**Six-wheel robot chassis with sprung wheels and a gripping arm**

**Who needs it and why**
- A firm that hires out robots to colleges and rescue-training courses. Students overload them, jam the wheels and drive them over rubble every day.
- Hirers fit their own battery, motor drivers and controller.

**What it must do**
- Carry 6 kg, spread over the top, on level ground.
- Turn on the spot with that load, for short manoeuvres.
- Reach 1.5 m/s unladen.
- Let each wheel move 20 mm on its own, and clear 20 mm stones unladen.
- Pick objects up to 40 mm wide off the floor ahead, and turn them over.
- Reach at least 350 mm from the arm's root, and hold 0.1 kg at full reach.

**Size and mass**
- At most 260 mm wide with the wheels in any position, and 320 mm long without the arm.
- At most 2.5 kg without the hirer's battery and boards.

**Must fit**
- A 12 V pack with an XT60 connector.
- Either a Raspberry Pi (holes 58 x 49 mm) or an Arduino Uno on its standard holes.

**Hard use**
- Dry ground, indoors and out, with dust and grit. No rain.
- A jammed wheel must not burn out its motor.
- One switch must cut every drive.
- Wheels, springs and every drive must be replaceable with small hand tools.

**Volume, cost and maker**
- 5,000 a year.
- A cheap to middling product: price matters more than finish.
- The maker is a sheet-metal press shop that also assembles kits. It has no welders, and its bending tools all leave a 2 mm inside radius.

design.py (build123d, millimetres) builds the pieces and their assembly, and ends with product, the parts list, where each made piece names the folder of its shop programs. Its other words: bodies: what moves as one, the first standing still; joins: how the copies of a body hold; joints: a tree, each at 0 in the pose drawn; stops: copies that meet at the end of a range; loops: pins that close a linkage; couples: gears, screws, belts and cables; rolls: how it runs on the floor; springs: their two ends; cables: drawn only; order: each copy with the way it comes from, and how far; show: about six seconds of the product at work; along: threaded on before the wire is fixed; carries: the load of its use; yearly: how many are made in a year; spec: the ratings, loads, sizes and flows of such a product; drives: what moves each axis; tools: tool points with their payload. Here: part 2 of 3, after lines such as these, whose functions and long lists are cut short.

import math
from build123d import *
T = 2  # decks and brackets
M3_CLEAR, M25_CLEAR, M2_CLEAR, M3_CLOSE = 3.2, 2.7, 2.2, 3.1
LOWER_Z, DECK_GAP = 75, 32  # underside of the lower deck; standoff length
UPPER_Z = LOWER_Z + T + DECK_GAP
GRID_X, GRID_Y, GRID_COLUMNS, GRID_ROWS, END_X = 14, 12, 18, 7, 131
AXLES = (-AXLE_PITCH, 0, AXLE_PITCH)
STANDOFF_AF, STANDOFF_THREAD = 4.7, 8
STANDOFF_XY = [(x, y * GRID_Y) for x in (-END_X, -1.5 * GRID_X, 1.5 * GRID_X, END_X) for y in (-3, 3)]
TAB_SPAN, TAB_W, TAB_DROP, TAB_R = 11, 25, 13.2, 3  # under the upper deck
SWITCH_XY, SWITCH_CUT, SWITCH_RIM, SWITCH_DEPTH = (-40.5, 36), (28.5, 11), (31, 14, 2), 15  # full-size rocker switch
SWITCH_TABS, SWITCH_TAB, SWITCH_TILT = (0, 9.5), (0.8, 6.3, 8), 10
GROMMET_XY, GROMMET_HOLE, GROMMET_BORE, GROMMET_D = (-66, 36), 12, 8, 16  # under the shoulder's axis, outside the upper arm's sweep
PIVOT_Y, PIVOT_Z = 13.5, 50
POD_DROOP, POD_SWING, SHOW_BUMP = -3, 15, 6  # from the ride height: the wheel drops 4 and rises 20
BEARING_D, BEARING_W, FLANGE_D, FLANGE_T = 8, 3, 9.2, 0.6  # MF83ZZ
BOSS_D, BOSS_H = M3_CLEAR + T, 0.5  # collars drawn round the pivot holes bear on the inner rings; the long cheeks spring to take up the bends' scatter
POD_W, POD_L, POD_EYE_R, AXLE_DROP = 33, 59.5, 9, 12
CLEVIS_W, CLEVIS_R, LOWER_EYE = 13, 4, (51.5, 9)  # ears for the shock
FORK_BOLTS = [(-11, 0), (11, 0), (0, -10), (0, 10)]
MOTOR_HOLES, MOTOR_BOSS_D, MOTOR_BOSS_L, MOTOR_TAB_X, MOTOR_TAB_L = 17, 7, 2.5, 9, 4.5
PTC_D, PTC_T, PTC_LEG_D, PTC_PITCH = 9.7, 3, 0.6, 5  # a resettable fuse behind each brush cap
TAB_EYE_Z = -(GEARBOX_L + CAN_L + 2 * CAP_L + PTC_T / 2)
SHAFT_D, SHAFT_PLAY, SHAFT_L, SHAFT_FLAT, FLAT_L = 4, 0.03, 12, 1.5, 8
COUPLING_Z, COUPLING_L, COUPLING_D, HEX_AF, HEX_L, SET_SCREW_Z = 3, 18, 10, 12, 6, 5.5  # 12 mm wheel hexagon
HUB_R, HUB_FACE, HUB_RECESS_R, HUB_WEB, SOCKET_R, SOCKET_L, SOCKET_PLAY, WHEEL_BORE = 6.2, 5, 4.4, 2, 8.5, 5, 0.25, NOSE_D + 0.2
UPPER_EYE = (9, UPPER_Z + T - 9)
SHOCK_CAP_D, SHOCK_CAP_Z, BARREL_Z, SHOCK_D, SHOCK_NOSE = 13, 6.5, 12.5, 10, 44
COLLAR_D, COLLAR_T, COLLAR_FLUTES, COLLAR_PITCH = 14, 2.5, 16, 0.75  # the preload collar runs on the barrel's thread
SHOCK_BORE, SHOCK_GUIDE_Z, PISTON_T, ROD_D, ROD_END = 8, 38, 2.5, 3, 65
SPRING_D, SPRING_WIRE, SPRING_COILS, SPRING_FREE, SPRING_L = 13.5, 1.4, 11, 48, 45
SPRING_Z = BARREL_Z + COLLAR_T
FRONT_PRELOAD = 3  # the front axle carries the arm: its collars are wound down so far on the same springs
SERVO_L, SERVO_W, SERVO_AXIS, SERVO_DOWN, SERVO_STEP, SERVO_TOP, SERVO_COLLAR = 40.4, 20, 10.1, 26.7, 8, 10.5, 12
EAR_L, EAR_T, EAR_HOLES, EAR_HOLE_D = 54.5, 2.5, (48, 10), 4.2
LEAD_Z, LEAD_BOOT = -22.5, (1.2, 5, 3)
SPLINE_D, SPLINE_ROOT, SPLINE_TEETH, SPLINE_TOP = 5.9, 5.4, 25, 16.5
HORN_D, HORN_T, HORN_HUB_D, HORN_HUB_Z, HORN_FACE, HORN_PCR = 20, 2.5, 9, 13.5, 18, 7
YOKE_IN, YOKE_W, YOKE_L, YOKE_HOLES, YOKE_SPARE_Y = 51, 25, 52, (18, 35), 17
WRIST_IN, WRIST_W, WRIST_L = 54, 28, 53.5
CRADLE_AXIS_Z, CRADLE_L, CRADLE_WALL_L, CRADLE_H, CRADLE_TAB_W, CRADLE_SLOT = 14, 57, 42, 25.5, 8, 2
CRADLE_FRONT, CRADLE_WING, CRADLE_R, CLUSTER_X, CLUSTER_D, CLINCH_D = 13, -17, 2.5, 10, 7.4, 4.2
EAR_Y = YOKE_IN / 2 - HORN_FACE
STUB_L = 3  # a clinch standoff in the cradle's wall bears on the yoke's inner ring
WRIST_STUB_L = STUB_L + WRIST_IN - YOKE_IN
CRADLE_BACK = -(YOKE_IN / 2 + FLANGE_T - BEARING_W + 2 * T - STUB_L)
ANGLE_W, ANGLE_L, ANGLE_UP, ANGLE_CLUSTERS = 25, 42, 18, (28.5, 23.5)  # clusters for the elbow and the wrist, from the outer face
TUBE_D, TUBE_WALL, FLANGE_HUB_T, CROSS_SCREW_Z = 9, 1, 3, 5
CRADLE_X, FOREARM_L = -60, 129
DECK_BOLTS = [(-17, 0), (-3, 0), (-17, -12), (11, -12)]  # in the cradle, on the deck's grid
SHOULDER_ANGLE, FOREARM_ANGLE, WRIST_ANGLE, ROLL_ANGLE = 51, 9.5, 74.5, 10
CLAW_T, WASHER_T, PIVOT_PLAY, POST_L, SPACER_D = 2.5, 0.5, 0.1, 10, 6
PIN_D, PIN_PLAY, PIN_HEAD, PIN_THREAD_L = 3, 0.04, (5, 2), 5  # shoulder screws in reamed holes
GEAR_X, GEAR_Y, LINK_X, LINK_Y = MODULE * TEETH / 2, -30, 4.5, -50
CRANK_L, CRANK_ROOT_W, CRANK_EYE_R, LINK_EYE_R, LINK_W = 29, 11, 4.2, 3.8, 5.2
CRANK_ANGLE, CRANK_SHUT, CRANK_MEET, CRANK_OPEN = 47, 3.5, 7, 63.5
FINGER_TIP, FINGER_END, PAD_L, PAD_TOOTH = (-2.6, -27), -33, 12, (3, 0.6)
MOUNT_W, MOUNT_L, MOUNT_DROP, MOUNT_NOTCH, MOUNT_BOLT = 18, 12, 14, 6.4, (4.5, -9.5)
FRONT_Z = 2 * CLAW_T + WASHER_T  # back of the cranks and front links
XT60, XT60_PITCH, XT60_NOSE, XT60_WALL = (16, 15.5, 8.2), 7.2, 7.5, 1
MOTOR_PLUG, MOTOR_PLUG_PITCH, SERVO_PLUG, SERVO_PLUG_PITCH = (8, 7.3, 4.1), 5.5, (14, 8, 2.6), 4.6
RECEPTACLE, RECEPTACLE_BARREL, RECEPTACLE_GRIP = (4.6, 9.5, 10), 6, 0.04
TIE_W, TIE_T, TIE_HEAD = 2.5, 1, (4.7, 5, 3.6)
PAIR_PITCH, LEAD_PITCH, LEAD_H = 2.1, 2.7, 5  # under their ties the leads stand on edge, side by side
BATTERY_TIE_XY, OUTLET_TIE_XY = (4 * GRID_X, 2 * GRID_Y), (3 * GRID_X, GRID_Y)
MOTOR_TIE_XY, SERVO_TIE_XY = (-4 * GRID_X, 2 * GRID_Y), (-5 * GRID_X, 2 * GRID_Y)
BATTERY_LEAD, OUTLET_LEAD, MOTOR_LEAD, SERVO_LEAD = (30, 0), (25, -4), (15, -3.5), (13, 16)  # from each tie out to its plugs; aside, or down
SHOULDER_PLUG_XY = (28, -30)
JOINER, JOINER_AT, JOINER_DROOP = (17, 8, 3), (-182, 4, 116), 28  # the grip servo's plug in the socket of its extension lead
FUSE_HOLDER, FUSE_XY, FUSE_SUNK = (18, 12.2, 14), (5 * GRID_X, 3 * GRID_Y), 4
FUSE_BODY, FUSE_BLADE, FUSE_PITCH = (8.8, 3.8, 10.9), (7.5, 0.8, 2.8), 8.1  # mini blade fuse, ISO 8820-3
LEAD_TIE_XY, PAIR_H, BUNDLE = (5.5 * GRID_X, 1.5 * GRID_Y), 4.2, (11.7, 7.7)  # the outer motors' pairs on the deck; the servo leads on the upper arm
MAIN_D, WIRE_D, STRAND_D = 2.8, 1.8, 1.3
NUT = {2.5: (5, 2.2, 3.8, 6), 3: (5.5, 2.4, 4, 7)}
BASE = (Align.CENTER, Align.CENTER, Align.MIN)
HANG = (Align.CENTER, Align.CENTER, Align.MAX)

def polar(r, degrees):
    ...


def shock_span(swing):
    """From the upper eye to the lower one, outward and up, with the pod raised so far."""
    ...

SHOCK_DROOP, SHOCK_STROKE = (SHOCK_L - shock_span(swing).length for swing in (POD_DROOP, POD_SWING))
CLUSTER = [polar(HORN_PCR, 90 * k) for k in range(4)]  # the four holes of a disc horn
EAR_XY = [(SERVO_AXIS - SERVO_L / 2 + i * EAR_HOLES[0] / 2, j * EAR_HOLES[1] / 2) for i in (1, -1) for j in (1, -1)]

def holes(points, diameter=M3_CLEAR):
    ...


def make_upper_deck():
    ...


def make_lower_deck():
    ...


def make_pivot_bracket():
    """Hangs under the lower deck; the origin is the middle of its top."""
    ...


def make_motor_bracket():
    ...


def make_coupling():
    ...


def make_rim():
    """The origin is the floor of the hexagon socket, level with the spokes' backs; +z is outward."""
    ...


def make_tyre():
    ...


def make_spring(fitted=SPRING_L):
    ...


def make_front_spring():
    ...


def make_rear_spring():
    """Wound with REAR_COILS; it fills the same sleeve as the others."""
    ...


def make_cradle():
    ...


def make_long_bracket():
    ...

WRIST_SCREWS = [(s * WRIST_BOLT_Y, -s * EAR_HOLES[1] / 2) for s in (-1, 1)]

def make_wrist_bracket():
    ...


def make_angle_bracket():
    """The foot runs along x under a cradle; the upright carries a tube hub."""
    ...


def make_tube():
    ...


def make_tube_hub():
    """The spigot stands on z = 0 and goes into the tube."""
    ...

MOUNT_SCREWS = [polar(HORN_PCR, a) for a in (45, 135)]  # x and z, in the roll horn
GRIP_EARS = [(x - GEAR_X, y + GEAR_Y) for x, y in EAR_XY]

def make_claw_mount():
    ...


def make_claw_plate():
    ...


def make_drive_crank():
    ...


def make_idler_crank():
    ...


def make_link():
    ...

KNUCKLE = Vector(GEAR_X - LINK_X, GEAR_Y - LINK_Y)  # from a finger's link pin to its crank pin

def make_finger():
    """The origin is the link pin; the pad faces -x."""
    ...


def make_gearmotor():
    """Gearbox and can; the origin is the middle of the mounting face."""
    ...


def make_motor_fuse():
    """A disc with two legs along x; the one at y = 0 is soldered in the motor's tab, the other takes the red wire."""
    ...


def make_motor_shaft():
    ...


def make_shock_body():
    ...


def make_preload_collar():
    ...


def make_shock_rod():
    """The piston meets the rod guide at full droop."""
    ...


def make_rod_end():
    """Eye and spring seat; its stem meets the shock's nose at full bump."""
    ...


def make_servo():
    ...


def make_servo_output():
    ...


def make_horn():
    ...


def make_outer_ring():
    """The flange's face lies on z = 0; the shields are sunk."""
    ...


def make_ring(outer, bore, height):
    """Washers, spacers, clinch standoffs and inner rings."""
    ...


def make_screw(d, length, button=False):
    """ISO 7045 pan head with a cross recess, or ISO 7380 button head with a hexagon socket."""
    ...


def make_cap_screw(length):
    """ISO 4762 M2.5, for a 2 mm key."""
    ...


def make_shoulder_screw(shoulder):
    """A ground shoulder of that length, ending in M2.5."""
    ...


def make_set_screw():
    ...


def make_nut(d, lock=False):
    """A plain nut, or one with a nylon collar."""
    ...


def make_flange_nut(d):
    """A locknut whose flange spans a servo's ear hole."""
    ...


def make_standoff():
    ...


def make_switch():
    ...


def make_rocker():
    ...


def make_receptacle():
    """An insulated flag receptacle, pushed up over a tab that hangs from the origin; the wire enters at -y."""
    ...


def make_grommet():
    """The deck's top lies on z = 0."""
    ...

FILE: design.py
def make_power_plug(male):
    """XT60, lying on z = 0; the wires enter at +x. The male's pins stand in a shroud, which takes the female's nose."""
    length, width, high = XT60
    mouth = Plane((-length / 2, 0, high / 2), (0, 1, 0), (1, 0, 0))
    poles = [(s * XT60_PITCH / 2, 0) for s in (-1, 1)]
    with BuildPart() as plug:
        with BuildSketch(mouth) as section:
            Rectangle(width, high)
            chamfer(section.vertices().group_by(Axis.X)[0], high / 3)
        extrude(amount=length)
        with BuildSketch(mouth):
            add(section.sketch_local)
            offset(amount=-XT60_WALL, mode=Mode.REPLACE if male else Mode.SUBTRACT)
        extrude(amount=XT60_NOSE, mode=Mode.SUBTRACT)
        extrude(mouth * holes(poles, 3.5), amount=XT60_NOSE, mode=Mode.ADD if male else Mode.SUBTRACT)
        extrude(mouth.offset(length) * holes(poles, 4), amount=-3, mode=Mode.SUBTRACT)
    return plug.part


def make_plug(size, poles, pitch, wire):
    """A plug lying on z = 0, keyed by two bevels; the wires enter at +x."""
    length, width, high = size
    with BuildPart() as plug:
        Box(length, width, high, align=BASE)
        chamfer(plug.edges().filter_by(Axis.X).group_by(Axis.Y)[0], high / 4)
        for x in (-length / 2, length / 2 - 3):  # sockets, and the wires' entries
            extrude(Plane.YZ.offset(x) * holes([((k - (poles - 1) / 2) * pitch, high / 2) for k in range(poles)], wire), amount=3, mode=Mode.SUBTRACT)
    return plug.part


def make_fuse():
    """The blades point along +x from the origin."""
    with BuildPart() as fuse:
        Box(*FUSE_BODY, align=(Align.MAX, Align.CENTER, Align.CENTER))
        with Locations(*[(0, 0, s * FUSE_PITCH / 2) for s in (-1, 1)]):
            Box(*FUSE_BLADE, align=(Align.MIN, Align.CENTER, Align.CENTER))
    return fuse.part


FUSE_SEAT = Pos(FUSE_SUNK - FUSE_HOLDER[0] / 2, 0, FUSE_HOLDER[2] / 2)


def make_fuse_holder():
    """It lies on z = 0; the wires enter at +x."""
    length, _, high = FUSE_HOLDER
    with BuildPart() as holder:
        Box(*FUSE_HOLDER, align=BASE)
        add(FUSE_SEAT * make_fuse(), mode=Mode.SUBTRACT)
        extrude(Plane.YZ.offset(length / 2) * holes([(0, (high + s * FUSE_PITCH) / 2) for s in (-1, 1)], MAIN_D + 0.6), amount=-3, mode=Mode.SUBTRACT)
    return holder.part


def make_tie(width, high):
    """A cable tie round a sheet and the plugs or leads of that size that lie on it; its head is at -z."""
    with BuildPart() as tie:
        with BuildSketch(Plane.YZ):
            with Locations((0, (high - T) / 2)):
                RectangleRounded(width + 2 * TIE_T, high + T + 2 * TIE_T, TIE_T)
                Rectangle(width, high + T, mode=Mode.SUBTRACT)
        extrude(amount=TIE_W / 2, both=True)
        with Locations((0, (TIE_HEAD[1] - width) / 2, -T)):
            Box(*TIE_HEAD, align=HANG)
    return tie.part


# ======== Where everything stands

def facing(frame, at, way, x_dir=None):
    """The place at a point of a frame whose z points that way."""
    return frame * Plane(origin=tuple(at), x_dir=x_dir, z_dir=way).location


def point(frame, *at):
    return list((frame * Pos(*at)).position)


def way(frame, *direction):
    return list(Vector(point(frame, *direction)) - frame.position)


WORLD, UP, DOWN = Pos(), (0, 0, 1), (0, 0, -1)
FORKS = [Pos(x, 0, LOWER_Z) for x in AXLES]
SIDES = [Pos(x, 0, 0) * Rot(0, 0, turn) for x in AXLES for turn in (180, 0)]  # left, right; from the front
PODS = [side * Pos(0, PIVOT_Y, PIVOT_Z) for side in SIDES]
MOTORS = [pod * Pos(0, POD_L - T, -AXLE_DROP) * Rot(-90, 0, 0) for pod in PODS]
WHEELS = [motor * Pos(0, 0, COUPLING_Z + COUPLING_L) for motor in MOTORS]
SHOCKS = [facing(side, (0, *UPPER_EYE), (0, shock_span(0).X, shock_span(0).Y), (1, 0, 0)) for side in SIDES]
POD_BEARINGS = [facing(pod, (s * (POD_W / 2 + FLANGE_T), 0, 0), (s, 0, 0), (0, 0, 1)) for pod in PODS for s in (-1, 1)]
REARWARD = [1 if x < 0 else -1 for x in AXLES for _ in range(2)]  # the way that the shock screws point
SPRING_TOPS = [shock * Pos(0, 0, SPRING_Z + FRONT_PRELOAD * (k < 2)) for k, shock in enumerate(SHOCKS)]
UPPER_PINS = [facing(WORLD, shock.position, (-s, 0, 0)) for shock, s in zip(SHOCKS, REARWARD)]
LOWER_PINS = [facing(WORLD, point(pod, 0, *LOWER_EYE), (-s, 0, 0)) for pod, s in zip(PODS, REARWARD)]
SWITCH = Pos(*SWITCH_XY, UPPER_Z + T)
RECEPTACLES = [SWITCH * Pos(x, 0, -SWITCH_DEPTH) for x in SWITCH_TABS]

UPPER_ARM = Pos(CRADLE_X - SERVO_AXIS, 0, UPPER_Z + T + CRADLE_AXIS_Z) * Rot(0, 0, 180) * Rot(0, -SHOULDER_ANGLE, 0)
ELBOW_YOKE = UPPER_ARM * Pos(2 * YOKE_L, 0, 0) * Rot(0, 180, 0)
FOREARM = UPPER_ARM * Pos(2 * YOKE_L, 0, 0) * Rot(0, SHOULDER_ANGLE + FOREARM_ANGLE, 0)
WRIST = FOREARM * Pos(FOREARM_L, (YOKE_IN - WRIST_IN) / 2, 0) * Rot(0, WRIST_ANGLE, 0)
ROLL = facing(WRIST, (WRIST_L, SERVO_L / 2 - SERVO_AXIS, 0), (1, 0, 0), (0, 1, 0))
CLAW = ROLL * Pos(0, 0, HORN_FACE) * Rot(-90, 0, 0) * Rot(0, ROLL_ANGLE, 0)
CRADLES = [Pos(CRADLE_X, 0, UPPER_Z + T), *(FOREARM * Pos(x - SERVO_AXIS, 0, -CRADLE_AXIS_Z) for x in (0, FOREARM_L))]
OUTPUT_END = (-1, 1, 1)  # of each cradle
SERVOS = [facing(cradle, (s * SERVO_AXIS, EAR_Y, CRADLE_AXIS_Z), (0, 1, 0), (s, 0, 0)) for cradle, s in zip(CRADLES, OUTPUT_END)]
SERVOS += [ROLL, CLAW * Pos(-GEAR_X, GEAR_Y, FRONT_Z - HORN_FACE)]
CRANKS = [CLAW * Pos(s * GEAR_X, GEAR_Y, FRONT_Z) * Rot(0, 0, s * CRANK_ANGLE - 90) for s in (-1, 1)]
LINKS = [CLAW * Pos(s * LINK_X, LINK_Y, z) * Rot(0, 0, s * CRANK_ANGLE - 90) for z in (FRONT_Z, -WASHER_T - CLAW_T) for s in (-1, 1)]
LINK_END = Vector(LINK_X, LINK_Y) + polar(CRANK_L, CRANK_ANGLE - 90)
FINGERS = [CLAW * Pos(s * LINK_END.X, LINK_END.Y, z) * (Rot() if s > 0 else Pos(0, 0, CLAW_T) * Rot(0, 180, 0)) for s in (-1, 1) for z in (0, CLAW_T)]
HORNS = [facing(WORLD, servo.position, way(servo, *UP), way(link, 1, 0, 0)) for servo,
         link in zip(SERVOS, (UPPER_ARM, ELBOW_YOKE, WRIST, CLAW * Rot(0, -45, 0), CRANKS[0]))]
STUBS = [facing(cradle, (s * SERVO_AXIS, CRADLE_BACK + T, CRADLE_AXIS_Z), (0, -1, 0)) for cradle, s in zip(CRADLES, OUTPUT_END)]
ARM_BEARINGS = [stub * Pos(0, 0, length + BEARING_W) for stub, length in zip(STUBS, (STUB_L, STUB_L, WRIST_STUB_L))]
ANGLES = [CRADLES[1] * Pos(CLUSTER_X + ANGLE_CLUSTERS[0], 0, -T) * Rot(0, 0, 180), CRADLES[2] * Pos(-CLUSTER_X - ANGLE_CLUSTERS[1], 0, -T)]
HUBS = [facing(bracket, (-FLANGE_HUB_T, 0, ANGLE_UP), (-1, 0, 0), UP) for bracket in ANGLES]

# Screw places: the face under the head
STANDOFF_SCREWS = [facing(WORLD, (x, y, z), out) for z, out in ((LOWER_Z, DOWN), (UPPER_Z + T, UP)) for x, y in STANDOFF_XY]
FORK_SCREWS = [fork * Pos(x, y, T) for fork in FORKS for x, y in FORK_BOLTS]
BASE_SCREWS = [CRADLES[0] * Pos(x, y, T) for x, y in DECK_BOLTS]
CRADLE_SCREWS = [cradle * Pos(s * CLUSTER_X, 0, T) * Pos(p) for cradle, s in zip(CRADLES[1:], (1, -1)) for p in CLUSTER]
EAR_SCREWS = [facing(servo, (x, y, -T), DOWN, (1, 0, 0)) for servo, ears in zip(SERVOS, (EAR_XY, EAR_XY, EAR_XY[::3])) for x, y in ears]
HORN_SCREWS = [horn * Pos(p.X, p.Y, HORN_FACE + T) for horn in HORNS[:3] for p in CLUSTER]
HORN_SCREWS += [facing(CLAW, (p.X, -T, p.Y), (0, -1, 0)) for p in MOUNT_SCREWS]
YOKE_SCREWS = [facing(UPPER_ARM, (YOKE_L - T, s * HORN_PCR, 0), (-1, 0, 0)) for s in (-1, 1)]
MOUNT_BOLTS = [CLAW * Pos(s * MOUNT_BOLT[0], MOUNT_BOLT[1], CLAW_T) for s in (-1, 1)]
POSTS = [CLAW * Pos(x, y, 0) for x, y in GRIP_EARS]
# Claw pivots, on the claw plate's back: idler gear and crank pins; link pins on the plate and on the fingers
SHORT_PIVOTS = [CLAW * Pos(GEAR_X, GEAR_Y), *(CLAW * Pos(s * (LINK_END + KNUCKLE).X, (LINK_END + KNUCKLE).Y) for s in (-1, 1))]
LONG_PIVOTS = [CLAW * Pos(s * x, y) for x, y in ((LINK_X, LINK_Y), (LINK_END.X, LINK_END.Y)) for s in (-1, 1)]
TIPS = [CLAW * Pos(s * (LINK_END.X + FINGER_TIP[0]), LINK_END.Y + FINGER_TIP[1]) for s in (-1, 1)]
ROLL_SCREWS = [facing(WRIST, (WRIST_L - T, y, z), (-1, 0, 0)) for y, z in WRIST_SCREWS]
SHORT_PIN_L = FRONT_Z + CLAW_T  # stock shoulders, as long as their stacks: the locknuts stand off them and set the end play
LONG_PIN_L = SHORT_PIN_L + WASHER_T + CLAW_T

# The plugs face the far edge of the decks; their leads come in along +y
BATTERY_TIE, OUTLET_TIE, MOTOR_TIE, FUSE = (Pos(*xy, LOWER_Z + T) * Rot(0, 0, -90) for xy in (BATTERY_TIE_XY, OUTLET_TIE_XY, MOTOR_TIE_XY, FUSE_XY))
SERVO_TIE = Pos(*SERVO_TIE_XY, UPPER_Z + T - LEAD_H) * Rot(0, 0, -90)
BATTERY_PLUG, POWER_PLUG = (tie * Pos(-out, aside) for tie, (out, aside) in ((BATTERY_TIE, BATTERY_LEAD), (OUTLET_TIE, OUTLET_LEAD)))
MOTOR_PLUGS = [MOTOR_TIE * Pos(-MOTOR_LEAD[0], MOTOR_LEAD[1] + (k - 2.5) * MOTOR_PLUG_PITCH - MOTOR_PLUG[2] / 2, MOTOR_PLUG[1] / 2) * Rot(-90, 0, 0) for k in range(6)]
SERVO_PLUGS = [SERVO_TIE * Pos(-SERVO_LEAD[0], (k - 1.5) * SERVO_PLUG_PITCH - SERVO_PLUG[2] / 2, -SERVO_LEAD[1]) * Rot(-90, 0, 0) for k in range(4)]
SERVO_PLUGS += [Pos(*SHOULDER_PLUG_XY, LOWER_Z + T) * Rot(0, 0, 90)]
LEAD_TIES = [Pos(i * LEAD_TIE_XY[0], j * LEAD_TIE_XY[1], LOWER_Z + T) for i in (-1, 1) for j in (-1, 1)]
ARM_TIE_X = (YOKE_HOLES[1], 2 * YOKE_L - YOKE_HOLES[1])  # each through a hole of the far leg and round its edge, the lower one round the front edge
ARM_TIES = [UPPER_ARM * Pos(x, -YOKE_IN / 2 - BUNDLE[1], 0) * Rot(0, turn, 0) * Pos(0, 0, (BUNDLE[0] - YOKE_W) / 2) * Rot(-90, 0, 0) for x, turn in zip(ARM_TIE_X, (0, 180))]
LEAD_JOINER = Pos(JOINER_AT) * Rot(0, JOINER_DROOP, 0) * Rot(40, 0, 0) * Rot(0, 0, 180)


def behind(place, depth):
    """Where the nut stands on a screw that passes through so much."""
    return place * Pos(0, 0, -depth) * Rot(180, 0, 0)


if __name__ == "__main__":
    m3x5, m3x6, m3x8, m3x10, m3x20 = (make_screw(3, n) for n in (5, 6, 8, 10, 20))
    m2x6, m25x10, m25x16, m25x18, m4x8 = make_screw(2, 6), make_cap_screw(10), make_cap_screw(16), make_screw(2.5, 18), make_screw(4, 8)
    button, long_button, short_pin, long_pin = make_screw(3, 8, True), make_screw(3, 10, True), make_shoulder_screw(SHORT_PIN_L), make_shoulder_screw(LONG_PIN_L)
    nut, locknut, small_locknut, flange_nut, small_flange_nut = make_nut(3), make_nut(3, True), make_nut(2.5, True), make_flange_nut(3), make_flange_nut(2.5)
    outer_ring, inner_ring, stub, washer = make_outer_ring(), make_ring(4.4, 3, BEARING_W), make_ring(CLINCH_D, 3, STUB_L), make_ring(7, M3_CLEAR, WASHER_T)
    post, spacer = make_ring(SPACER_D, M3_CLEAR, POST_L), make_ring(SPACER_D, M3_CLEAR, FRONT_Z - CLAW_T)
    standoff, pivot_bracket, motor_bracket, coupling, set_screw = make_standoff(), make_pivot_bracket(), make_motor_bracket(), make_coupling(), make_set_screw()
    gearmotor, motor_shaft, motor_fuse, rim, tyre = make_gearmotor(), make_motor_shaft(), make_motor_fuse(), make_rim(), make_tyre()
    shock_body, collar, shock_rod, rod_end = make_shock_body(), make_preload_collar(), make_shock_rod(), make_rod_end()
    spring, front_spring, rear_spring = make_spring(), make_front_spring(), make_rear_spring()
    servo, output, horn, cradle, long_bracket = make_servo(), make_servo_output(), make_horn(), make_cradle(), make_long_bracket()
    angle_bracket, tube_hub, link, finger = make_angle_bracket(), make_tube_hub(), make_link(), make_finger()
    motor_plug, servo_plug, receptacle = make_plug(MOTOR_PLUG, 2, 2.5, 2), make_plug(SERVO_PLUG, 3, 2.54, 1.6), make_receptacle()
    power_tie, lead_tie, arm_tie = make_tie(GRID_X - TIE_T, MAIN_D + 0.4), make_tie(GRID_Y - 1.8, PAIR_H), make_tie(*BUNDLE)
    head = Pos(0, 0, SHORT_PIN_L + PIVOT_PLAY)
    assembly = Compound(children=[
        Pos(0, 0, LOWER_Z) * make_lower_deck(),  # Lower deck-1
        Pos(0, 0, UPPER_Z) * make_upper_deck(),  # Upper deck-1
        *[Pos(x, y, LOWER_Z + T) * standoff for x, y in STANDOFF_XY],  # Standoff
        *[p * m3x6 for p in STANDOFF_SCREWS],  # Standoff screw
        *[p * pivot_bracket for p in FORKS],  # Pivot bracket
        *[p * m3x10 for p in FORK_SCREWS],  # Bracket screw
        *[behind(p, 2 * T) * locknut for p in FORK_SCREWS],  # Bracket nut
        *[p * motor_bracket for p in PODS],  # Motor bracket
        *[p * outer_ring for p in POD_BEARINGS + ARM_BEARINGS],  # Bearing outer ring
        *[p * Pos(0, 0, -BEARING_W) * inner_ring for p in POD_BEARINGS + ARM_BEARINGS],  # Bearing inner ring
        *[p * Pos(0, 0, BOSS_H + T) * m3x10 for p in POD_BEARINGS],  # Pivot screw
        *[behind(p, BEARING_W) * locknut for p in POD_BEARINGS],  # Pivot nut
        *[p * gearmotor for p in MOTORS],  # Gearmotor
        *[p * motor_shaft for p in MOTORS],  # Motor shaft
        *[p * Pos(0, 0, TAB_EYE_Z) * motor_fuse for p in MOTORS],  # Motor fuse
        *[p * Pos(0, s * MOTOR_HOLES / 2, T) * m3x6 for p in MOTORS for s in (-1, 1)],  # Motor screw
        *[p * Pos(0, 0, COUPLING_Z) * coupling for p in MOTORS],  # Coupling
        *[facing(p, (SHAFT_FLAT + 4, 0, COUPLING_Z + SET_SCREW_Z), (1, 0, 0)) * set_screw for p in MOTORS],  # Set screw
        *[p * rim for p in WHEELS],  # Rim
        *[p * Rot(0, 180 * (k % 2 == 0), 0) * tyre for k, p in enumerate(WHEELS)],  # Tyre
        *[p * Pos(0, 0, HUB_WEB) * m4x8 for p in WHEELS],  # Wheel screw
        *[p * shock_body for p in SHOCKS],  # Shock body
        *[p * shock_rod for p in SHOCKS],  # Shock rod
        *[p * rod_end for p in SHOCKS],  # Rod end
        *[p * collar for p in SPRING_TOPS],  # Preload collar
        *[p * front_spring for p in SPRING_TOPS[:2]],  # Front spring
        *[p * spring for p in SPRING_TOPS[2:4]],  # Spring
        *[p * rear_spring for p in SPRING_TOPS[4:]],  # Rear spring
        *[p * Pos(0, 0, TAB_SPAN / 2) * m25x16 for p in UPPER_PINS],  # Upper shock screw
        *[behind(p, TAB_SPAN / 2) * small_locknut for p in UPPER_PINS],  # Upper shock nut
        *[p * Pos(0, 0, CLEVIS_W / 2) * m25x18 for p in LOWER_PINS],  # Lower shock screw
        *[behind(p, CLEVIS_W / 2) * small_locknut for p in LOWER_PINS],  # Lower shock nut
        SWITCH * make_switch(),  # Switch-1
        SWITCH * Pos(0, 0, SWITCH_RIM[2] / 2) * Rot(0, -SWITCH_TILT, 0) * make_rocker(),  # Rocker-1
        *[p * receptacle for p in RECEPTACLES],  # Switch plug
        BATTERY_PLUG * make_power_plug(True),  # Battery plug-1
        POWER_PLUG * make_power_plug(False),  # Power plug-1
        *[p * power_tie for p in (BATTERY_TIE, OUTLET_TIE)],  # Power tie
        *[p * motor_plug for p in MOTOR_PLUGS],  # Motor plug
        MOTOR_TIE * make_tie(GRID_X - TIE_T, LEAD_H),  # Motor tie-1
        Pos(*GROMMET_XY, UPPER_Z + T) * make_grommet(),  # Grommet-1
        FUSE * make_fuse_holder(),  # Fuse holder-1
        FUSE * FUSE_SEAT * make_fuse(),  # Fuse-1
        FUSE * make_tie(*FUSE_HOLDER[1:]),  # Fuse tie-1
        *[p * lead_tie for p in LEAD_TIES],  # Lead tie
        *[p * arm_tie for p in ARM_TIES],  # Arm tie
        *[p * servo_plug for p in SERVO_PLUGS],  # Servo plug
        SERVO_TIE * make_tie(GRID_X - TIE_T, LEAD_H),  # Servo tie-1
        LEAD_JOINER * make_plug(JOINER, 3, 2.54, 1.6),  # Lead joiner-1
        *[p * cradle for p in CRADLES],  # Cradle
        *[p * long_button for p in BASE_SCREWS],  # Base screw
        *[behind(p, 2 * T) * locknut for p in BASE_SCREWS],  # Base nut
        *[p * button for p in CRADLE_SCREWS],  # Cradle screw
        *[behind(p, 2 * T) * nut for p in CRADLE_SCREWS],  # Cradle nut
        *[p * stub for p in STUBS[:2]],  # Clinch standoff
        STUBS[2] * make_ring(CLINCH_D, 3, WRIST_STUB_L),  # Wrist standoff-1
        *[p * m3x6 for p in ARM_BEARINGS],  # Bearing screw
        SERVOS[0] * servo,  # Shoulder servo-1
        HORNS[0] * output,  # Shoulder servo output-1
        SERVOS[1] * servo,  # Arm servo-1
        HORNS[1] * output,  # Arm servo output-1
        *[p * servo for p in SERVOS[2:]],  # Hand servo
        *[p * output for p in HORNS[2:]],  # Hand servo output
        *[p * horn for p in HORNS],  # Horn
        *[p * Pos(0, 0, HORN_FACE) * m3x6 for p in HORNS],  # Spline screw
        *[p * m3x10 for p in EAR_SCREWS],  # Ear screw
        *[behind(p, T + EAR_T) * flange_nut for p in EAR_SCREWS],  # Ear nut
        *[p * m3x5 for p in HORN_SCREWS + [CRANKS[0] * Pos(c.X, c.Y, CLAW_T) for c in CLUSTER[::2]]],  # Horn screw
        *[p * long_bracket for p in (UPPER_ARM, ELBOW_YOKE)],  # Long bracket
        *[p * m3x10 for p in YOKE_SCREWS],  # Yoke screw
        *[behind(p, 2 * T) * locknut for p in YOKE_SCREWS],  # Yoke nut
        *[p * angle_bracket for p in ANGLES],  # Angle bracket
        *[p * tube_hub for p in HUBS],  # Tube hub
        *[behind(p * Pos(c), FLANGE_HUB_T + T) * m3x5 for p in HUBS for c in CLUSTER],  # Hub screw
        HUBS[0] * make_tube(),  # Tube-1
        *[facing(p, (TUBE_D / 2, 0, CROSS_SCREW_Z), (1, 0, 0)) * m2x6 for p in HUBS],  # Tube screw
        WRIST * make_wrist_bracket(),  # Wrist bracket-1
        *[p * m25x10 for p in ROLL_SCREWS],  # Wrist screw
        *[behind(p, T + EAR_T) * small_flange_nut for p in ROLL_SCREWS],  # Wrist nut
        CLAW * make_claw_mount(),  # Claw mount-1
        CLAW * make_claw_plate(),  # Claw plate-1
        *[p * m3x10 for p in MOUNT_BOLTS],  # Mount screw
        *[behind(p, CLAW_T + T) * locknut for p in MOUNT_BOLTS],  # Mount nut
        *[behind(p, 0) * post for p in POSTS],  # Post
        *[p * Pos(0, 0, CLAW_T) * m3x20 for p in POSTS],  # Post screw
        *[behind(p, POST_L + EAR_T) * flange_nut for p in POSTS],  # Post nut
        CRANKS[0] * make_drive_crank(),  # Drive crank-1
        CRANKS[1] * make_idler_crank(),  # Idler crank-1
        *[p * link for p in LINKS],  # Link
        *[p * finger for p in FINGERS],  # Finger
        *[p * Pos(0, 0, 2 * CLAW_T) * m3x8 for p in TIPS],  # Tip screw
        *[behind(p, 0) * nut for p in TIPS],  # Tip nut
        *[p * Pos(0, 0, CLAW_T) * spacer for p in SHORT_PIVOTS[:1] + LONG_PIVOTS[:2]],  # Spacer
        *[p * Pos(0, 0, 2 * CLAW_T) * washer for p in SHORT_PIVOTS[1:] + LONG_PIVOTS[2:]],  # Front washer
        *[behind(p, 0) * washer for p in LONG_PIVOTS],  # Back washer
        *[p * head * short_pin for p in SHORT_PIVOTS],  # Crank screw
        *[behind(p * head, SHORT_PIN_L + PIVOT_PLAY) * small_locknut for p in SHORT_PIVOTS],  # Crank nut
        *[p * head * long_pin for p in LONG_PIVOTS],  # Link screw
        *[behind(p * head, LONG_PIN_L + 2 * PIVOT_PLAY) * small_locknut for p in LONG_PIVOTS],  # Link nut
    ])


# ======== The product

def copies(name, *numbers):
    return [f"{name}-{n}" for n in numbers]


def pair(name, k):
    return copies(name, 2 * k - 1, 2 * k)


def four(name, k):
    return copies(name, *range(4 * k - 3, 4 * k + 1))


def made(name, material, finish):
    return {name: {"folder": name.lower().replace(" ", "_"), "material": material, "finish": finish}}


def bought(what, *names, **more):
    return {name: {"bought": what, **more} for name in names}


def thread(d, start, end, male=False):
    return {"male": male, "d": d, "pitch": {2.5: 0.45, 3: 0.5, SHOCK_D: COLLAR_PITCH}[d], "from": list(start), "to": list(end)}


def steel(what, grams, threaded, *names):
    return bought(what, *names, material="steel", finish="zinc steel", grams=grams, threads=[threaded])


SHEET, BLACK, BRIGHT = "aluminium 5052-H32", "black paint", "aluminium"
GEARMOTOR = "DC gear motor 25GA-370, 12 V, 0.35 A, metal spur gears 1:34, 500 rpm, 0.49 N m peak"
SHOCK = "oil damper for model cars, 73 mm between eyes, threaded barrel with preload collar"
BEARING = "flanged ball bearing MF83ZZ 3 x 8 x 3"
# At full reach with 0.1 kg, the shoulder holds 1.35 N m, the elbow 0.8 and the wrist 0.33. On the 6.8 V rail they stall at 2.9, 2 and 1
SHOULDER_SERVO = "hobby servo standard 65 g, digital, metal gears, 3.2 N m at 7.4 V"
ARM_SERVO, HAND_SERVO = "hobby servo standard 60 g, digital, metal gears, 2 N m at 6.8 V", "hobby servo standard 55 g, metal gears, 4.8 to 7.2 V, 1 N m"
ROCKER = "snap-in rocker switch for vehicles, 31 x 14, 6.3 mm tabs, on-off, 30 A at 12 V DC"
FUSED = "inline holder with mini blade fuse 25 A, 32 V"
OUTPUT_THREAD = [thread(3, (0, 0, SPLINE_TOP), (0, 0, SPLINE_TOP - 6))]

pieces = {
    **made("Lower deck", SHEET, BLACK), **made("Upper deck", SHEET, BLACK), **made("Pivot bracket", SHEET, BLACK), **made("Motor bracket", SHEET, BLACK),
    **made("Coupling", "brass C360", "brass"), **made("Tyre", "rubber NR", "black rubber"),
    **made("Spring", "stainless steel 304", "stainless steel"), **made("Front spring", "stainless steel 304", "stainless steel"),
    **made("Rear spring", "stainless steel 304", "stainless steel"),
    **made("Rim", "ABS", "#c81e28 paint"),
    **made("Cradle", SHEET, BLACK), **made("Long bracket", SHEET, BLACK), **made("Angle bracket", SHEET, BLACK), **made("Wrist bracket", SHEET, BRIGHT),
    **made("Tube", "aluminium 6061-T6", BRIGHT), **made("Tube hub", "aluminium 6061-T6", BRIGHT),
    **made("Claw mount", SHEET, BRIGHT), **made("Claw plate", SHEET, BRIGHT), **made("Drive crank", SHEET, BRIGHT), **made("Idler crank", SHEET, BRIGHT),
    **made("Link", SHEET, BRIGHT), **made("Finger", SHEET, BRIGHT),
    **bought(GEARMOTOR, "Gearmotor", material="steel", finish="zinc steel", grams=88,
             threads=[thread(3, (0, s * MOTOR_HOLES / 2, 0), (0, s * MOTOR_HOLES / 2, -5)) for s in (-1, 1)]),
    **bought(GEARMOTOR, "Motor shaft", material="steel", finish="steel", grams=2),
    **bought("resettable PTC fuse, radial, holds 0.65 A, trips at 1.3 A, 72 V", "Motor fuse", material="copper", finish="black plastic", grams=0.4),
    **bought(SHOCK, "Shock body", material="pa66", finish="black plastic", grams=3.8, threads=[thread(SHOCK_D, (0, 0, SHOCK_NOSE - 1), (0, 0, BARREL_Z), True)]),
    **bought(SHOCK, "Preload collar", material="pa66", finish="black plastic", grams=0.2, threads=[thread(SHOCK_D, (0, 0, 0), (0, 0, -COLLAR_T))]),
    **bought(SHOCK, "Shock rod", material="stainless steel", finish="chrome", grams=2, threads=[thread(3, (0, 0, ROD_END), (0, 0, ROD_END - 10.5), True)]),
    **bought("damper rod end M3 with spring seat", "Rod end", material="pa66", finish="black plastic", grams=1,
             threads=[thread(3, (0, 0, SHOCK_NOSE + SHOCK_STROKE), (0, 0, ROD_END))]),
    **bought(BEARING, "Bearing outer ring", material="bearing steel", finish="steel", grams=0.5),
    **bought(BEARING, "Bearing inner ring", material="bearing steel", finish="steel", grams=0.2),
    **bought(SHOULDER_SERVO, "Shoulder servo", material="pa6, glass-filled", finish="black plastic", grams=63),
    **bought(SHOULDER_SERVO, "Shoulder servo output", material="brass", finish="brass", grams=2, threads=OUTPUT_THREAD),
    **bought(ARM_SERVO, "Arm servo", material="pa6, glass-filled", finish="black plastic", grams=58),
    **bought(ARM_SERVO, "Arm servo output", material="brass", finish="brass", grams=2, threads=OUTPUT_THREAD),
    **bought(HAND_SERVO, "Hand servo", material="pa6, glass-filled", finish="black plastic", grams=53),
    **bought(HAND_SERVO, "Hand servo output", material="brass", finish="brass", grams=2, threads=OUTPUT_THREAD),
    **bought("servo disc horn 25T, aluminium, 4 x M3", "Horn", material="aluminium", finish=BRIGHT, grams=2.2,
             threads=[thread(3, (p.X, p.Y, HORN_FACE), (p.X, p.Y, HORN_FACE - HORN_T)) for p in CLUSTER]),
    **bought("hexagon standoff M3 x 32, female-female, 4.7 across flats, brass", "Standoff", material="brass", finish="brass", grams=4.2,
             threads=[thread(3, (0, 0, 0), (0, 0, STANDOFF_THREAD)), thread(3, (0, 0, DECK_GAP), (0, 0, DECK_GAP - STANDOFF_THREAD))]),
    **bought(ROCKER, "Switch", material="pa66", finish="black plastic", grams=6), **bought(ROCKER, "Rocker", material="pa66", finish="black plastic", grams=2),
    **bought(FUSED, "Fuse holder", material="pa66", finish="black plastic", grams=3), **bought(FUSED, "Fuse", material="pa66", finish="black plastic", grams=0.5),

    **bought("insulated flag receptacle 6.3 x 0.8 for 2.5 mm2, 25 A", "Switch plug", material="pa66", finish="black plastic", grams=1),
    **bought("XT60 plug, male, 2 poles, keyed, 30 A", "Battery plug", material="pa66", finish="black plastic", grams=3),
    **bought("XT60 plug, female, 2 poles, keyed, 30 A", "Power plug", material="pa66", finish="black plastic", grams=3),
    **bought("JST XH plug, 2 poles, keyed, 3 A", "Motor plug", material="pa66", finish="black plastic", grams=0.2),
    **bought("servo plug JR, 3 poles, keyed, 3 A, 5 A peak", "Servo plug", material="pa66", finish="black plastic", grams=0.4),
    **bought("servo plug JR in the socket of an extension lead, 3 poles, 3 A", "Lead joiner", material="pa66", finish="black plastic", grams=0.6),
    **bought("cable tie 2.5 x 100, nylon, 80 N", "Power tie", "Motor tie", "Servo tie", "Fuse tie", "Lead tie", "Arm tie", material="pa66", finish="black plastic", grams=0.2,
             flexible=True),
    **bought("rubber grommet for a 12 mm hole, 12 x 8, 2 mm panel", "Grommet", material="rubber", finish="black rubber", grams=0.95, flexible=True),
    **bought("aluminium round spacer M3 x 10, plain, outside 6", "Post", material="aluminium", finish=BRIGHT, grams=0.5),
    **bought("round spacer M3 x 3, bore 3.2, outside 6, nylon", "Spacer", material="pa66", finish="white plastic", grams=0.1),
    **bought("NYLON M3", "Front washer", "Back washer"), **bought("STANDOFF M3x3", "Clinch standoff"), **bought("STANDOFF M3x6", "Wrist standoff"),
    # Screws with locknuts. Those of the shock eyes stand 1.2 out of the nylon, and are set so that the eye turns freely.
    # The claw's pivot nuts are run up until they touch, then backed off a quarter turn (cranks) or half a turn (links); the nylon keeps that setting
    **bought("ISO4762 M2.5x16", "Upper shock screw"), **bought("ISO7045 M2.5x18", "Lower shock screw"), **bought("ISO4762 M2.5x10", "Wrist screw"),
    **bought("ISO7045 M3x10", "Bracket screw", "Pivot screw", "Ear screw", "Yoke screw", "Mount screw"), **bought("ISO7380 M3x10", "Base screw"),
    **bought("ISO7045 M3x20", "Post screw"), **bought("ISO10511 M3", "Bracket nut", "Pivot nut", "Yoke nut", "Mount nut", "Base nut"),
    **steel("shoulder screw 3 x 8, M2.5", 0.9, thread(2.5, (0, 0, -SHORT_PIN_L), (0, 0, -SHORT_PIN_L - PIN_THREAD_L), True), "Crank screw"),
    **steel("shoulder screw 3 x 11, M2.5", 1, thread(2.5, (0, 0, -LONG_PIN_L), (0, 0, -LONG_PIN_L - PIN_THREAD_L), True), "Link screw"),
    **steel("nylon-insert nut M2.5, 5 across flats, 3.8 high", 0.3, thread(2.5, (0, 0, 0), (0, 0, NUT[2.5][2])), "Upper shock nut", "Lower shock nut", "Crank nut", "Link nut"),
    **steel("flanged nylon-insert nut M2.5, flange 6", 0.4, thread(2.5, (0, 0, 0), (0, 0, WASHER_T + NUT[2.5][2])), "Wrist nut"),
    **steel("flanged nylon-insert nut M3, flange 7", 0.6, thread(3, (0, 0, 0), (0, 0, WASHER_T + NUT[3][2])), "Ear nut", "Post nut"),
    # A dry nylon patch locks the wheel screws: no liquid locker comes near the ABS rims
    **bought("ISO7045 M4x8", "Wheel screw"),
    # Screws that go in with removable thread locker, which isn't listed among the joins
    **bought("ISO4026 M3x4", "Set screw"), **bought("ISO7045 M2x6", "Tube screw"), **bought("ISO7045 M3x5", "Horn screw", "Hub screw"),
    **bought("ISO7045 M3x6", "Standoff screw", "Motor screw", "Spline screw", "Bearing screw"),
    **bought("ISO7045 M3x8", "Tip screw"), **bought("ISO7380 M3x8", "Cradle screw"), **bought("ISO4032 M3", "Cradle nut", "Tip nut"),
}

# ---- Bodies, joints and drives
bodies, joints, stops, loops, springs, drives = {"chassis": []}, [], [], [], [], []
DECK_TIES = ["Motor tie-1", "Fuse tie-1", *pair("Power tie", 1), *four("Lead tie", 1)]  # the ties hold the leads; the plugs are free to be taken in the hand
STUB_COPIES, SPRING_COPIES = [*pair("Clinch standoff", 1), "Wrist standoff-1"], pair("Front spring", 1) + pair("Spring", 1) + pair("Rear spring", 1)
joins = [["Switch-1", "Upper deck-1", "snap"], ["Grommet-1", "Upper deck-1", "snap"], ["Servo tie-1", "Upper deck-1", "tie"], ["Fuse tie-1", "Fuse holder-1", "tie"]]
joins += [[tie, "Lower deck-1", "tie"] for tie in DECK_TIES] + [[stub, f"Cradle-{k}", "press"] for k, stub in enumerate(STUB_COPIES, 1)]
for k in (1, 2):
    joins += [[f"Arm tie-{k}", f"Long bracket-{k}", "tie"], [f"Tube hub-{k}", "Tube-1", "glue"], [f"Switch plug-{k}", "Switch-1", "press"]]


def each(k, *names):
    return [f"{name}-{k}" for name in names]


def joint(name, on, members, frame, axis, limits=None, kind="hinge", **more):
    """Adds a body and the joint, of the same name, that it moves on."""
    bodies[name] = members
    joints.append({"name": name, "type": kind, "on": on, "moves": name, "at": point(frame, 0, 0, 0), "axis": way(frame, *axis), **more})
    if limits:
        joints[-1]["range"] = list(limits)


STATIONS = [f"{axle} {side}" for axle in ("front", "middle", "rear") for side in ("left", "right")]
SHOCK_LEANS = [math.copysign(shock_span(0).get_angle(shock_span(swing)), swing) for swing in (POD_DROOP, POD_SWING)]
for k, (station, pod, motor, shock) in enumerate(zip(STATIONS, PODS, MOTORS, SHOCKS), 1):
    joint(f"{station} pod", "chassis", each(k, "Motor bracket", "Gearmotor", "Motor fuse", "Lower shock screw", "Lower shock nut") + pair("Motor screw", k)
          + pair("Bearing outer ring", k), pod, (1, 0, 0), (POD_DROOP, POD_SWING),
          holds_by="load", lifted=True)  # the ground moves it against its spring; it hangs at full droop only with the wheel in the air
    joint(f"{station} wheel", f"{station} pod", each(k, "Motor shaft", "Coupling", "Set screw", "Rim", "Tyre", "Wheel screw"), motor, (0, 0, 1 if k % 2 else -1))
    joint(f"{station} shock", "chassis", each(k, "Shock body", "Preload collar"), shock, (1, 0, 0), SHOCK_LEANS)
    joint(f"{station} rod", f"{station} shock", each(k, "Shock rod", "Rod end"), shock * Pos(0, 0, SHOCK_GUIDE_Z), DOWN, (SHOCK_DROOP, SHOCK_STROKE), "slide")
    loops.append({"between": [f"{station} rod", f"{station} pod"], "at": point(pod, 0, *LOWER_EYE), "axis": way(pod, 1, 0, 0)})
    stops += [{"joint": f"{station} rod", "at": SHOCK_DROOP, "between": each(k, "Shock rod", "Shock body")},
              {"joint": f"{station} rod", "at": SHOCK_STROKE, "between": each(k, "Rod end", "Shock body")}]
    springs.append({"copy": SPRING_COPIES[k - 1], "from": [f"{station} shock", point(SPRING_TOPS[k - 1], 0, 0, 0)],
                    "to": [f"{station} rod", point(shock, 0, 0, SPRING_Z + SPRING_L)]})
    drives.append({"joint": f"{station} wheel", "by": each(k, "Gearmotor", "Motor shaft"), "rated": 0.06, "peak": 0.49, "speed": 3000})
    joins += [[f"Tyre-{k}", f"Rim-{k}", "glue"], [f"Motor fuse-{k}", f"Gearmotor-{k}", "solder"],
              *([ring, f"Motor bracket-{k}", "press"] for ring in pair("Bearing outer ring", k))]

OUTPUTS = each(1, "Shoulder servo output", "Arm servo output") + copies("Hand servo output", 1, 2, 3)
CASES = each(1, "Shoulder servo", "Arm servo") + copies("Hand servo", 1, 2, 3)
SPLINES = [[output, *each(k, "Horn", "Spline screw")] for k, output in enumerate(OUTPUTS, 1)]
PITCH_AXIS = (0, -1, 0)  # positive raises the arm
# Each servo turns through 180 degrees; the controller keeps the hand off the chassis and the floor
joint("shoulder", "chassis", [*SPLINES[0], *SPLINES[1], *copies("Horn screw", *range(1, 9)), *copies("Bearing outer ring", 13, 14),
                              *(c for k in (1, 2) for c in each(k, "Long bracket", "Yoke screw", "Yoke nut", "Arm tie"))], UPPER_ARM, PITCH_AXIS, (-51, 129))
joint("elbow", "shoulder", [*CASES[1:3], "Tube-1", *STUB_COPIES[1:], *(c for k in range(5, 11) for c in each(k, "Ear screw", "Ear nut")),
                            "Lead joiner-1",
                            *(c for k in (2, 3) for c in each(k, "Cradle", "Bearing screw") + each(k + 12, "Bearing inner ring")),
                            *(c for k in (1, 2) for c in each(k, "Angle bracket", "Tube hub", "Tube screw") + four("Hub screw", k) + four("Cradle screw", k)
                              + four("Cradle nut", k))], FOREARM, PITCH_AXIS, (-70, 110))
joint("wrist", "elbow", [*SPLINES[2], CASES[3], "Wrist bracket-1", "Bearing outer ring-15", *four("Horn screw", 3), *pair("Wrist screw", 1),
                         *pair("Wrist nut", 1)], WRIST, PITCH_AXIS, (-40, 140))
joint("wrist roll", "wrist", [*SPLINES[3], CASES[4], *copies("Horn screw", 13, 14), *copies("Spacer", 1, 2, 3),
                              *each(1, "Claw mount", "Claw plate", "Crank screw", "Crank nut"),
                              *(c for name in ("Post", "Post screw", "Post nut") for c in four(name, 1)),
                              *(c for name in ("Mount screw", "Mount nut", "Link screw", "Link nut", "Back washer") for c in pair(name, 1))], ROLL, UP, (-90, 90))
SHUT, OPEN = CRANK_SHUT - CRANK_ANGLE, CRANK_OPEN - CRANK_ANGLE
joint("grip", "wrist roll", [*SPLINES[4], "Drive crank-1", *copies("Horn screw", 15, 16)], CRANKS[0], DOWN, (SHUT, OPEN))
joint("idler", "wrist roll", ["Idler crank-1"], CRANKS[1], DOWN, (-OPEN, -SHUT))
for k, (side, crank, axis) in enumerate((("left", "grip", DOWN), ("right", "idler", UP)), 1):  # each finger rides on a parallelogram
    joint(f"{side} finger", crank, [*pair("Finger", k), *each(k, "Tip screw", "Tip nut", "Front washer"), *each(k + 1, "Crank screw", "Crank nut"),
                                    *each(k + 2, "Link screw", "Link nut", "Front washer", "Back washer")], SHORT_PIVOTS[k], axis, (-OPEN, -SHUT))
    for n, face in ((k, "front"), (k + 2, "back")):
        joint(f"{side} {face} link", "wrist roll", [f"Link-{n}"], LINKS[n - 1], axis, (SHUT, OPEN))
        loops.append({"between": [f"{side} {face} link", f"{side} finger"], "at": point(LINKS[n - 1], CRANK_L, 0, CLAW_T / 2), "axis": way(CLAW, *UP)})
for name, case, output, peak in zip(("shoulder", "elbow", "wrist", "wrist roll", "grip"), CASES, OUTPUTS, (2.9, 2, 1, 1, 1)):  # peak: stalled
    drives.append({"joint": name, "by": [case, output], "rated": peak / 2, "peak": peak, "speed": 350})
joint("rocker", "chassis", ["Rocker-1"], SWITCH * Pos(0, 0, SWITCH_RIM[2] / 2), (0, 1, 0), (0, 2 * SWITCH_TILT), holds_by=["Rocker-1", "Switch-1"])
joins += [[f"Bearing outer ring-{k}", bracket, "press"] for k, bracket in enumerate(("Long bracket-1", "Long bracket-2", "Wrist bracket-1"), 13)]


# ---- Harness
def via(body, frame, *points, shift=(0, 0, 0), lie=None):
    """Points on a lead's way. lie: the direction in which its wires lie side by side there, if that matters."""
    return [(body, Vector(point(frame * Pos(shift), *p)), lie and way(frame, *lie)) for p in points]


def lead(d, colours, start, stations, end):
    """Wires side by side. start and end: the body, the place (they run along its x and lie along its y) and the pitch there."""
    on, at, lies = zip((start[0], start[1].position, None), *stations, (end[0], end[1].position, way(end[1], 0, 1, 0)))
    runs = [((b - a).normalized() + (c - b).normalized()).normalized() for a, b, c in zip(at, at[1:], at[2:])]
    runs = [Vector(way(start[1], 1, 0, 0)), *runs, Vector(way(end[1], 1, 0, 0))]
    square = lambda side, run: (side - run * side.dot(run)).normalized()
    across, last = [Vector(way(start[1], 0, 1, 0))], 0
    for n in range(1, len(at)):
        across.append(square(across[-1], runs[n]))
        if lies[n]:  # the twist is spread over the stretch that leads here
            twist = across[n].get_signed_angle(square(Vector(lies[n]), runs[n]), runs[n])
            twist = twist if n == len(at) - 1 else (twist + 90) % 180 - 90
            across[last:] = [side.rotate(Axis((0, 0, 0), run), twist * m / (n - last)) for m, (side, run) in enumerate(zip(across[last:], runs[last:]))]
            last = n
    pitches = [max(d, start[2] - 0.6 * (p - at[0]).length, end[2] - 0.2 * (p - at[-1]).length) for p in at]
    return [{"d": d, "finish": f"{colour} plastic", "through": [[body, list(p + side * pitch * (k - (len(colours) - 1) / 2)), list(run)]
                                                                for body, p, side, pitch, run in zip(on, at, across, pitches, runs)]} for k, colour in enumerate(colours)]


def entry(plug, size, pitch, body="chassis"):
    return body, plug * Pos(size[0] / 2 - 3, 0, size[2] / 2) * Rot(0, 0, 180), pitch


def leaving(end):
    body, place, pitch = end
    return body, place * Rot(0, 0, 180), pitch


def port(k, body):
    return body, SERVOS[k] * Pos(SERVO_AXIS - 1.5, 0, LEAD_Z), STRAND_D


def trunk(lane):
    """Along the far side of the tube and the upper arm, in a loop past the shoulder's axis and down the grommet: all outside the yokes' legs."""
    shift = ((0, 0, 0), (0, -3, -2), (0, 0, -4), (0, -3, 2))[lane]
    tube = via("elbow", FOREARM, (86, -17, -19), (80, -15, -6), (66, -9, 0), (48, -10, 1), (33, -18, -3), (22, -28, -7), shift=shift) if lane < 3 else []
    upper_arm = (88, -32, 4), (ARM_TIE_X[1], -30, 7.5), (YOKE_L, -30, 1), (ARM_TIE_X[0], -30, -5.8), (20, -36, -1)
    grommet = Pos(*GROMMET_XY, UPPER_Z)
    return (tube + via("elbow", FOREARM, (9, -34, -7), shift=shift) + via("shoulder", UPPER_ARM, *upper_arm, shift=shift)
            + via("chassis", grommet, (-5, 6, 22), (0, 2, 12), (0, 0, 4), (0, -0.5, -2), shift=((lane - 1.5) * STRAND_D, 0, 0), lie=(0, 1, 0))
            + via("chassis", grommet, (-2, -5, -5), shift=((lane - 1.5) * 2, 0, 0))
            + via("chassis", SERVO_TIE, (0, 0, 0.3), (8, 0, -1), (13, 0, -8), (8, 0, -15), shift=(0, (lane - 1.5) * LEAD_PITCH, 0)))


def under_tie(tie, side):
    return via("chassis", tie, (0, side * XT60_PITCH / 2, MAIN_D / 2 + 0.2))


# 12 V, in 2.5 mm2: the owner's protected 3S pack -> Battery plug (XT60 male, the only one that the pack fits) -> 25 A fuse -> rocker switch (30 A; it cuts every
# drive) -> Power plug (XT60 female, 30 A) -> the owner's drivers and regulator; minus runs from plug to plug. With all eleven drives stalled: 14 + 9 = 23 A.
# Wheels: an H-bridge channel of 10 A for each side -> Motor plug-1, -3, -5 (left) and -2, -4, -6 (right, poles reversed), 3 A each -> 0.35 mm2 -> Motor fuse -> motor.
# 6.8 V: the owner's 15 A regulator and servo board, which must have a 2.5 A resettable fuse on each channel -> Servo plug-1 to -5, 0.33 mm2 -> wrist, roll and
# grip (2.3 A each stalled), elbow (2.6 A) and shoulder (3.7 A).
# Each servo has its driver and potentiometer inside: brown is minus, red plus, orange the pulse. There are no brakes: without power the arm sinks.
# The servo leads are tied to the arm and the upper deck only; with the two Switch plugs pulled, no wire holds that deck to the lower one.
POLES, STRANDS = ("red", "black"), ("brown", "red", "orange")
DECK_RUNS = [[(-63, -15, 84), (-44, -14, 91), (-26, -16, 92), (-14, -14, 88), (-17, -7, 84), (-34, -7, 81), (-55, -1, 80)],
             [(-63, 9, 86), (-47, 4, 91), (-26, 4, 94), (-17, -3, 91), (-26, -8, 87), (-42, -3, 85), (-54, 3, 82)],
             [(-16, -15, 85), (-26, -5, 80), (-50, 2, 80)],
             [(-21, 17, 81), (-34, 8, 80), (-48, 6, 80)],
             [(63, -17, 82), (50, -13, 88), (32, -9, 89), (4, -6, 83), (-18, -2, 82), (-45, 8, 84)],
             [(68, 9, 80), (58, -8, 80), (36, -6, 80), (4, -2, 83), (-18, 2, 82), (-43, 11, 84)]]
cables = []
red_end, black_end = Vector(MOTOR_TAB_X + 1, -PTC_PITCH, TAB_EYE_Z), Vector(-MOTOR_TAB_X, 0, TAB_EYE_Z)
for k, (station, side, motor, run) in enumerate(zip(STATIONS, SIDES, MOTORS, DECK_RUNS)):
    s = (-1, 1, 1, -1, 1, -1)[k]  # the side of the shock on which the pair rises
    tabs = motor * Plane((red_end + black_end) / 2, DOWN, Vector(DOWN).cross(black_end - red_end)).location
    rise = via(f"{station} pod", side, (0, 6, 44)) + via("chassis", side, (0, 5, 53), (0, 12, 61), (6 * s, 22, 66), (11 * s, 29, 74), (15.5 * s, 25.5, 83))
    if axle := AXLES[k // 2]:  # the outer axles' pairs are tied down, clear of the springs
        rise += via("chassis", LEAD_TIES[k % 2 + 2 * (axle > 0)], (0, 0, PAIR_H / 2))
    tied = via("chassis", MOTOR_TIE, (9, 0, 3), (0, 0, LEAD_H / 2), shift=(0, (k - 2.5) * PAIR_PITCH, 0), lie=UP)
    cables += lead(WIRE_D, POLES, (f"{station} pod", tabs, (red_end - black_end).length), rise + via("chassis", WORLD, *run) + tied, entry(MOTOR_PLUGS[k], MOTOR_PLUG, 2.5))
battery, outlet = ([entry(plug * Pos(0, s * XT60_PITCH / 2, 0), XT60, 0) for s in (1, -1)] for plug in (BATTERY_PLUG, POWER_PLUG))
switch = [("chassis", p * Pos(0, 3 - RECEPTACLE[1] / 2 - RECEPTACLE_BARREL, RECEPTACLE[0] / 2 - RECEPTACLE[2]) * Rot(0, 0, -90), 0) for p in RECEPTACLES]
fuse_in, fuse_out = (entry(FUSE * Pos(0, 0, s * FUSE_PITCH / 2), FUSE_HOLDER, 0) for s in (-1, 1))
cables += lead(MAIN_D, POLES[:1], leaving(battery[0]), under_tie(BATTERY_TIE, 1) + via("chassis", WORLD, (56, 9, 81), (65, -1, 84), (74, 9, 85), (71, 21, 81.5)), fuse_in)
cables += lead(MAIN_D, POLES[:1], switch[0], via("chassis", WORLD, (-36, 15, 88), (-20, 7, 87), (0, 4, 86), (22, 4, 88), (45, 6, 93), (65, 13, 91)), fuse_out)
cables += lead(MAIN_D, POLES[:1], switch[1], via("chassis", WORLD, (-27, 17, 87), (-15, 10, 84), (0, 8, 82.5), (18, 5, 83), (34, -2, 86), (44, 2, 82))
               + under_tie(OUTLET_TIE, 1), outlet[0])
cables += lead(MAIN_D, POLES[1:], leaving(battery[1]), under_tie(BATTERY_TIE, -1) + via("chassis", WORLD, (54, 12, 84), (54, 0, 87), (45, -5, 85), (38, 2, 80))
               + under_tie(OUTLET_TIE, -1), outlet[1])
SERVO_ENDS = [entry(plug, SERVO_PLUG, 2.54) for plug in SERVO_PLUGS]
HANK = [(-212, 8, 120), (-208, 9, 136), (-210, 13, 152)]  # the three leads of the hand are gathered under the forearm
cables += lead(STRAND_D, STRANDS, port(2, "elbow"), via("elbow", WORLD, (-280, 14, 180), (-285, 10, 171), (-280, 6, 163), (-266, 4, 163), (-250, 4, 162),
                                                        (-230, 4, 155), (-214, 4, 140), (-203, 4, 125), (-194, 4, 112), (-193, 4, 99), (-202, 4, 90),
                                                        (-213, 4, 93), (-217, 5, 105), *HANK) + trunk(0), SERVO_ENDS[0])
cables += lead(STRAND_D, STRANDS, port(3, "wrist"), via("wrist", WORLD, (-266, -23.3, 159), (-261, -21, 167), (-250, -15, 159))
               + via("elbow", WORLD, (-237, -10, 145), (-225, -10, 134), (-214, -10, 123), (-207, -9, 108), (-213, -7, 96), (-223, -5, 99), (-221, -3, 113),
                     (-212, -2, 130), (-202, -1, 136), (-194, 3, 128), (-200, 10, 121))
               + via("elbow", WORLD, *HANK[1:], shift=(0, 3, 0)) + trunk(1), SERVO_ENDS[1])
cables += lead(STRAND_D, STRANDS, port(4, "wrist roll"), via("wrist roll", WORLD, (-238, -6.5, 85), (-241, -5.5, 103))
               + via("elbow", WORLD, (-246, 0, 122), (-247, 2, 138), (-239, -3, 146), (-227, -5, 139), (-214, -5, 126), (-204, -4, 110), (-207, -2, 95),
                     (-218, 2, 95), (-221, 4, 108), (-212, 4, 121), (-199, 4, 124)), entry(LEAD_JOINER, JOINER, 2.54, "elbow"))
extension = ("elbow", LEAD_JOINER * Pos(3 - JOINER[0] / 2, 0, JOINER[2] / 2) * Rot(0, 0, 180), 2.54)
cables += lead(STRAND_D, STRANDS, extension, via("elbow", WORLD, (-169, 7, 110), (-167, 16, 107), (-177, 20, 111), (-193, 18, 124), (-203, 17, 148)) + trunk(2),
               SERVO_ENDS[2])
cables += lead(STRAND_D, STRANDS, port(1, "elbow"), via("elbow", FOREARM, (20, -16, 0), (28, -24, -1), (23, -35, -4)) + trunk(3), SERVO_ENDS[3])
# The shoulder's lead goes down the front window; its spare length is wound twice round the middle shock tabs, behind the upper arm's web
cables += lead(STRAND_D, STRANDS, port(0, "chassis"), via("chassis", WORLD, (-88, -13, 124), (-94, -4, 120), (-94, 2, 110), (-88, 3, 101), (-70, 3, 99))
               + via("chassis", WORLD, (-28, 3, 99), (-15, 3, 103), (-11, 3, 113), (0, 3, 117), (11, 2.5, 112), (12, 1.5, 100), (0, 0.5, 93), (-12, -1, 99), (-13, -1.5, 112),
                     (-7, -2, 124), lie=(0, 1, 0))
               + via("chassis", WORLD, (4, -6, 123)) + via("chassis", WORLD, (11.5, -11.5, 110), lie=(1, 0, 0))
               + via("chassis", WORLD, (16, -13, 99), (25, -9, 89), (28, -14, 80)), SERVO_ENDS[4])


# ---- Order of assembly
def put(names, frame=WORLD, side=UP, travel=40):
    return {"put": [names] if isinstance(names, str) else names, "from": way(frame, *side), "travel": travel}


def group(name, *steps):
    return {"group": name, "steps": [{"put": steps[0]}, *steps[1:]]}


def bearing(k):
    return put(each(k, "Bearing outer ring", "Bearing inner ring"), (POD_BEARINGS + ARM_BEARINGS)[k - 1], travel=10)


def servo_in_cradle(k, ears):
    servo = SERVOS[k - 1]
    return [put([CASES[k - 1], OUTPUTS[k - 1]], CRADLES[k - 1]), put(copies("Ear screw", *ears), servo, DOWN), put(copies("Ear nut", *ears), servo, travel=15),
            put(f"Horn-{k}", servo, travel=10)]


def yoke_on_servo(k):
    return [put(four("Horn screw", k) + each(k, "Spline screw"), SERVOS[k - 1], travel=15), put(f"Bearing screw-{k}", ARM_BEARINGS[k - 1], travel=15)]


def motor_in_pod(k):
    motor = MOTORS[k - 1]
    return [{"put": [f"@motor {k}"], "path": [way(motor, 0, 0, -SHAFT_L - 1), [0, 0, -50]]}, put(pair("Motor screw", k), motor, travel=15),
            put(f"Coupling-{k}", motor, travel=15), put(f"Set screw-{k}", motor, REAR, 20)]


LEFT, RIGHT, FRONT, REAR = (0, -1, 0), (0, 1, 0), (-1, 0, 0), (1, 0, 0)
order = []
for k, (motor, shock) in enumerate(zip(MOTORS, SHOCKS), 1):
    order += [group(f"pod {k}", [f"Motor bracket-{k}"], bearing(2 * k - 1), bearing(2 * k)),
              group(f"motor {k}", each(k, "Gearmotor", "Motor shaft"), {"put": [f"Motor fuse-{k}"], "path": [way(motor, -2, 0, 0), way(motor, 0, 0, -20)]}),
              group(f"shock {k}", each(k, "Shock body", "Shock rod", "Preload collar"), put(SPRING_COPIES[k - 1], shock, travel=55), put(f"Rod end-{k}", shock, travel=20)),
              group(f"wheel {k}", [f"Rim-{k}"], put(f"Tyre-{k}", motor))]
for a in (1, 2, 3):  # the pivots are bolted while the pods are still empty
    pivots = [(n, POD_BEARINGS[n - 1]) for n in range(4 * a - 3, 4 * a + 1)]
    order.append(group(f"axle {a}", [f"Pivot bracket-{a}"], put(f"@pod {2 * a - 1}", side=DOWN), put(f"@pod {2 * a}", side=DOWN),
                       *(step for n, p in pivots for step in (put(f"Pivot screw-{n}", p, travel=15), put(f"Pivot nut-{n}", p, DOWN, 6))),
                       *motor_in_pod(2 * a - 1), *motor_in_pod(2 * a)))
order += [group(f"cradle {k}", [f"Cradle-{k}"], put(stub, cradle, RIGHT, 10)) for k, (cradle, stub) in enumerate(zip(CRADLES, STUB_COPIES), 1)]
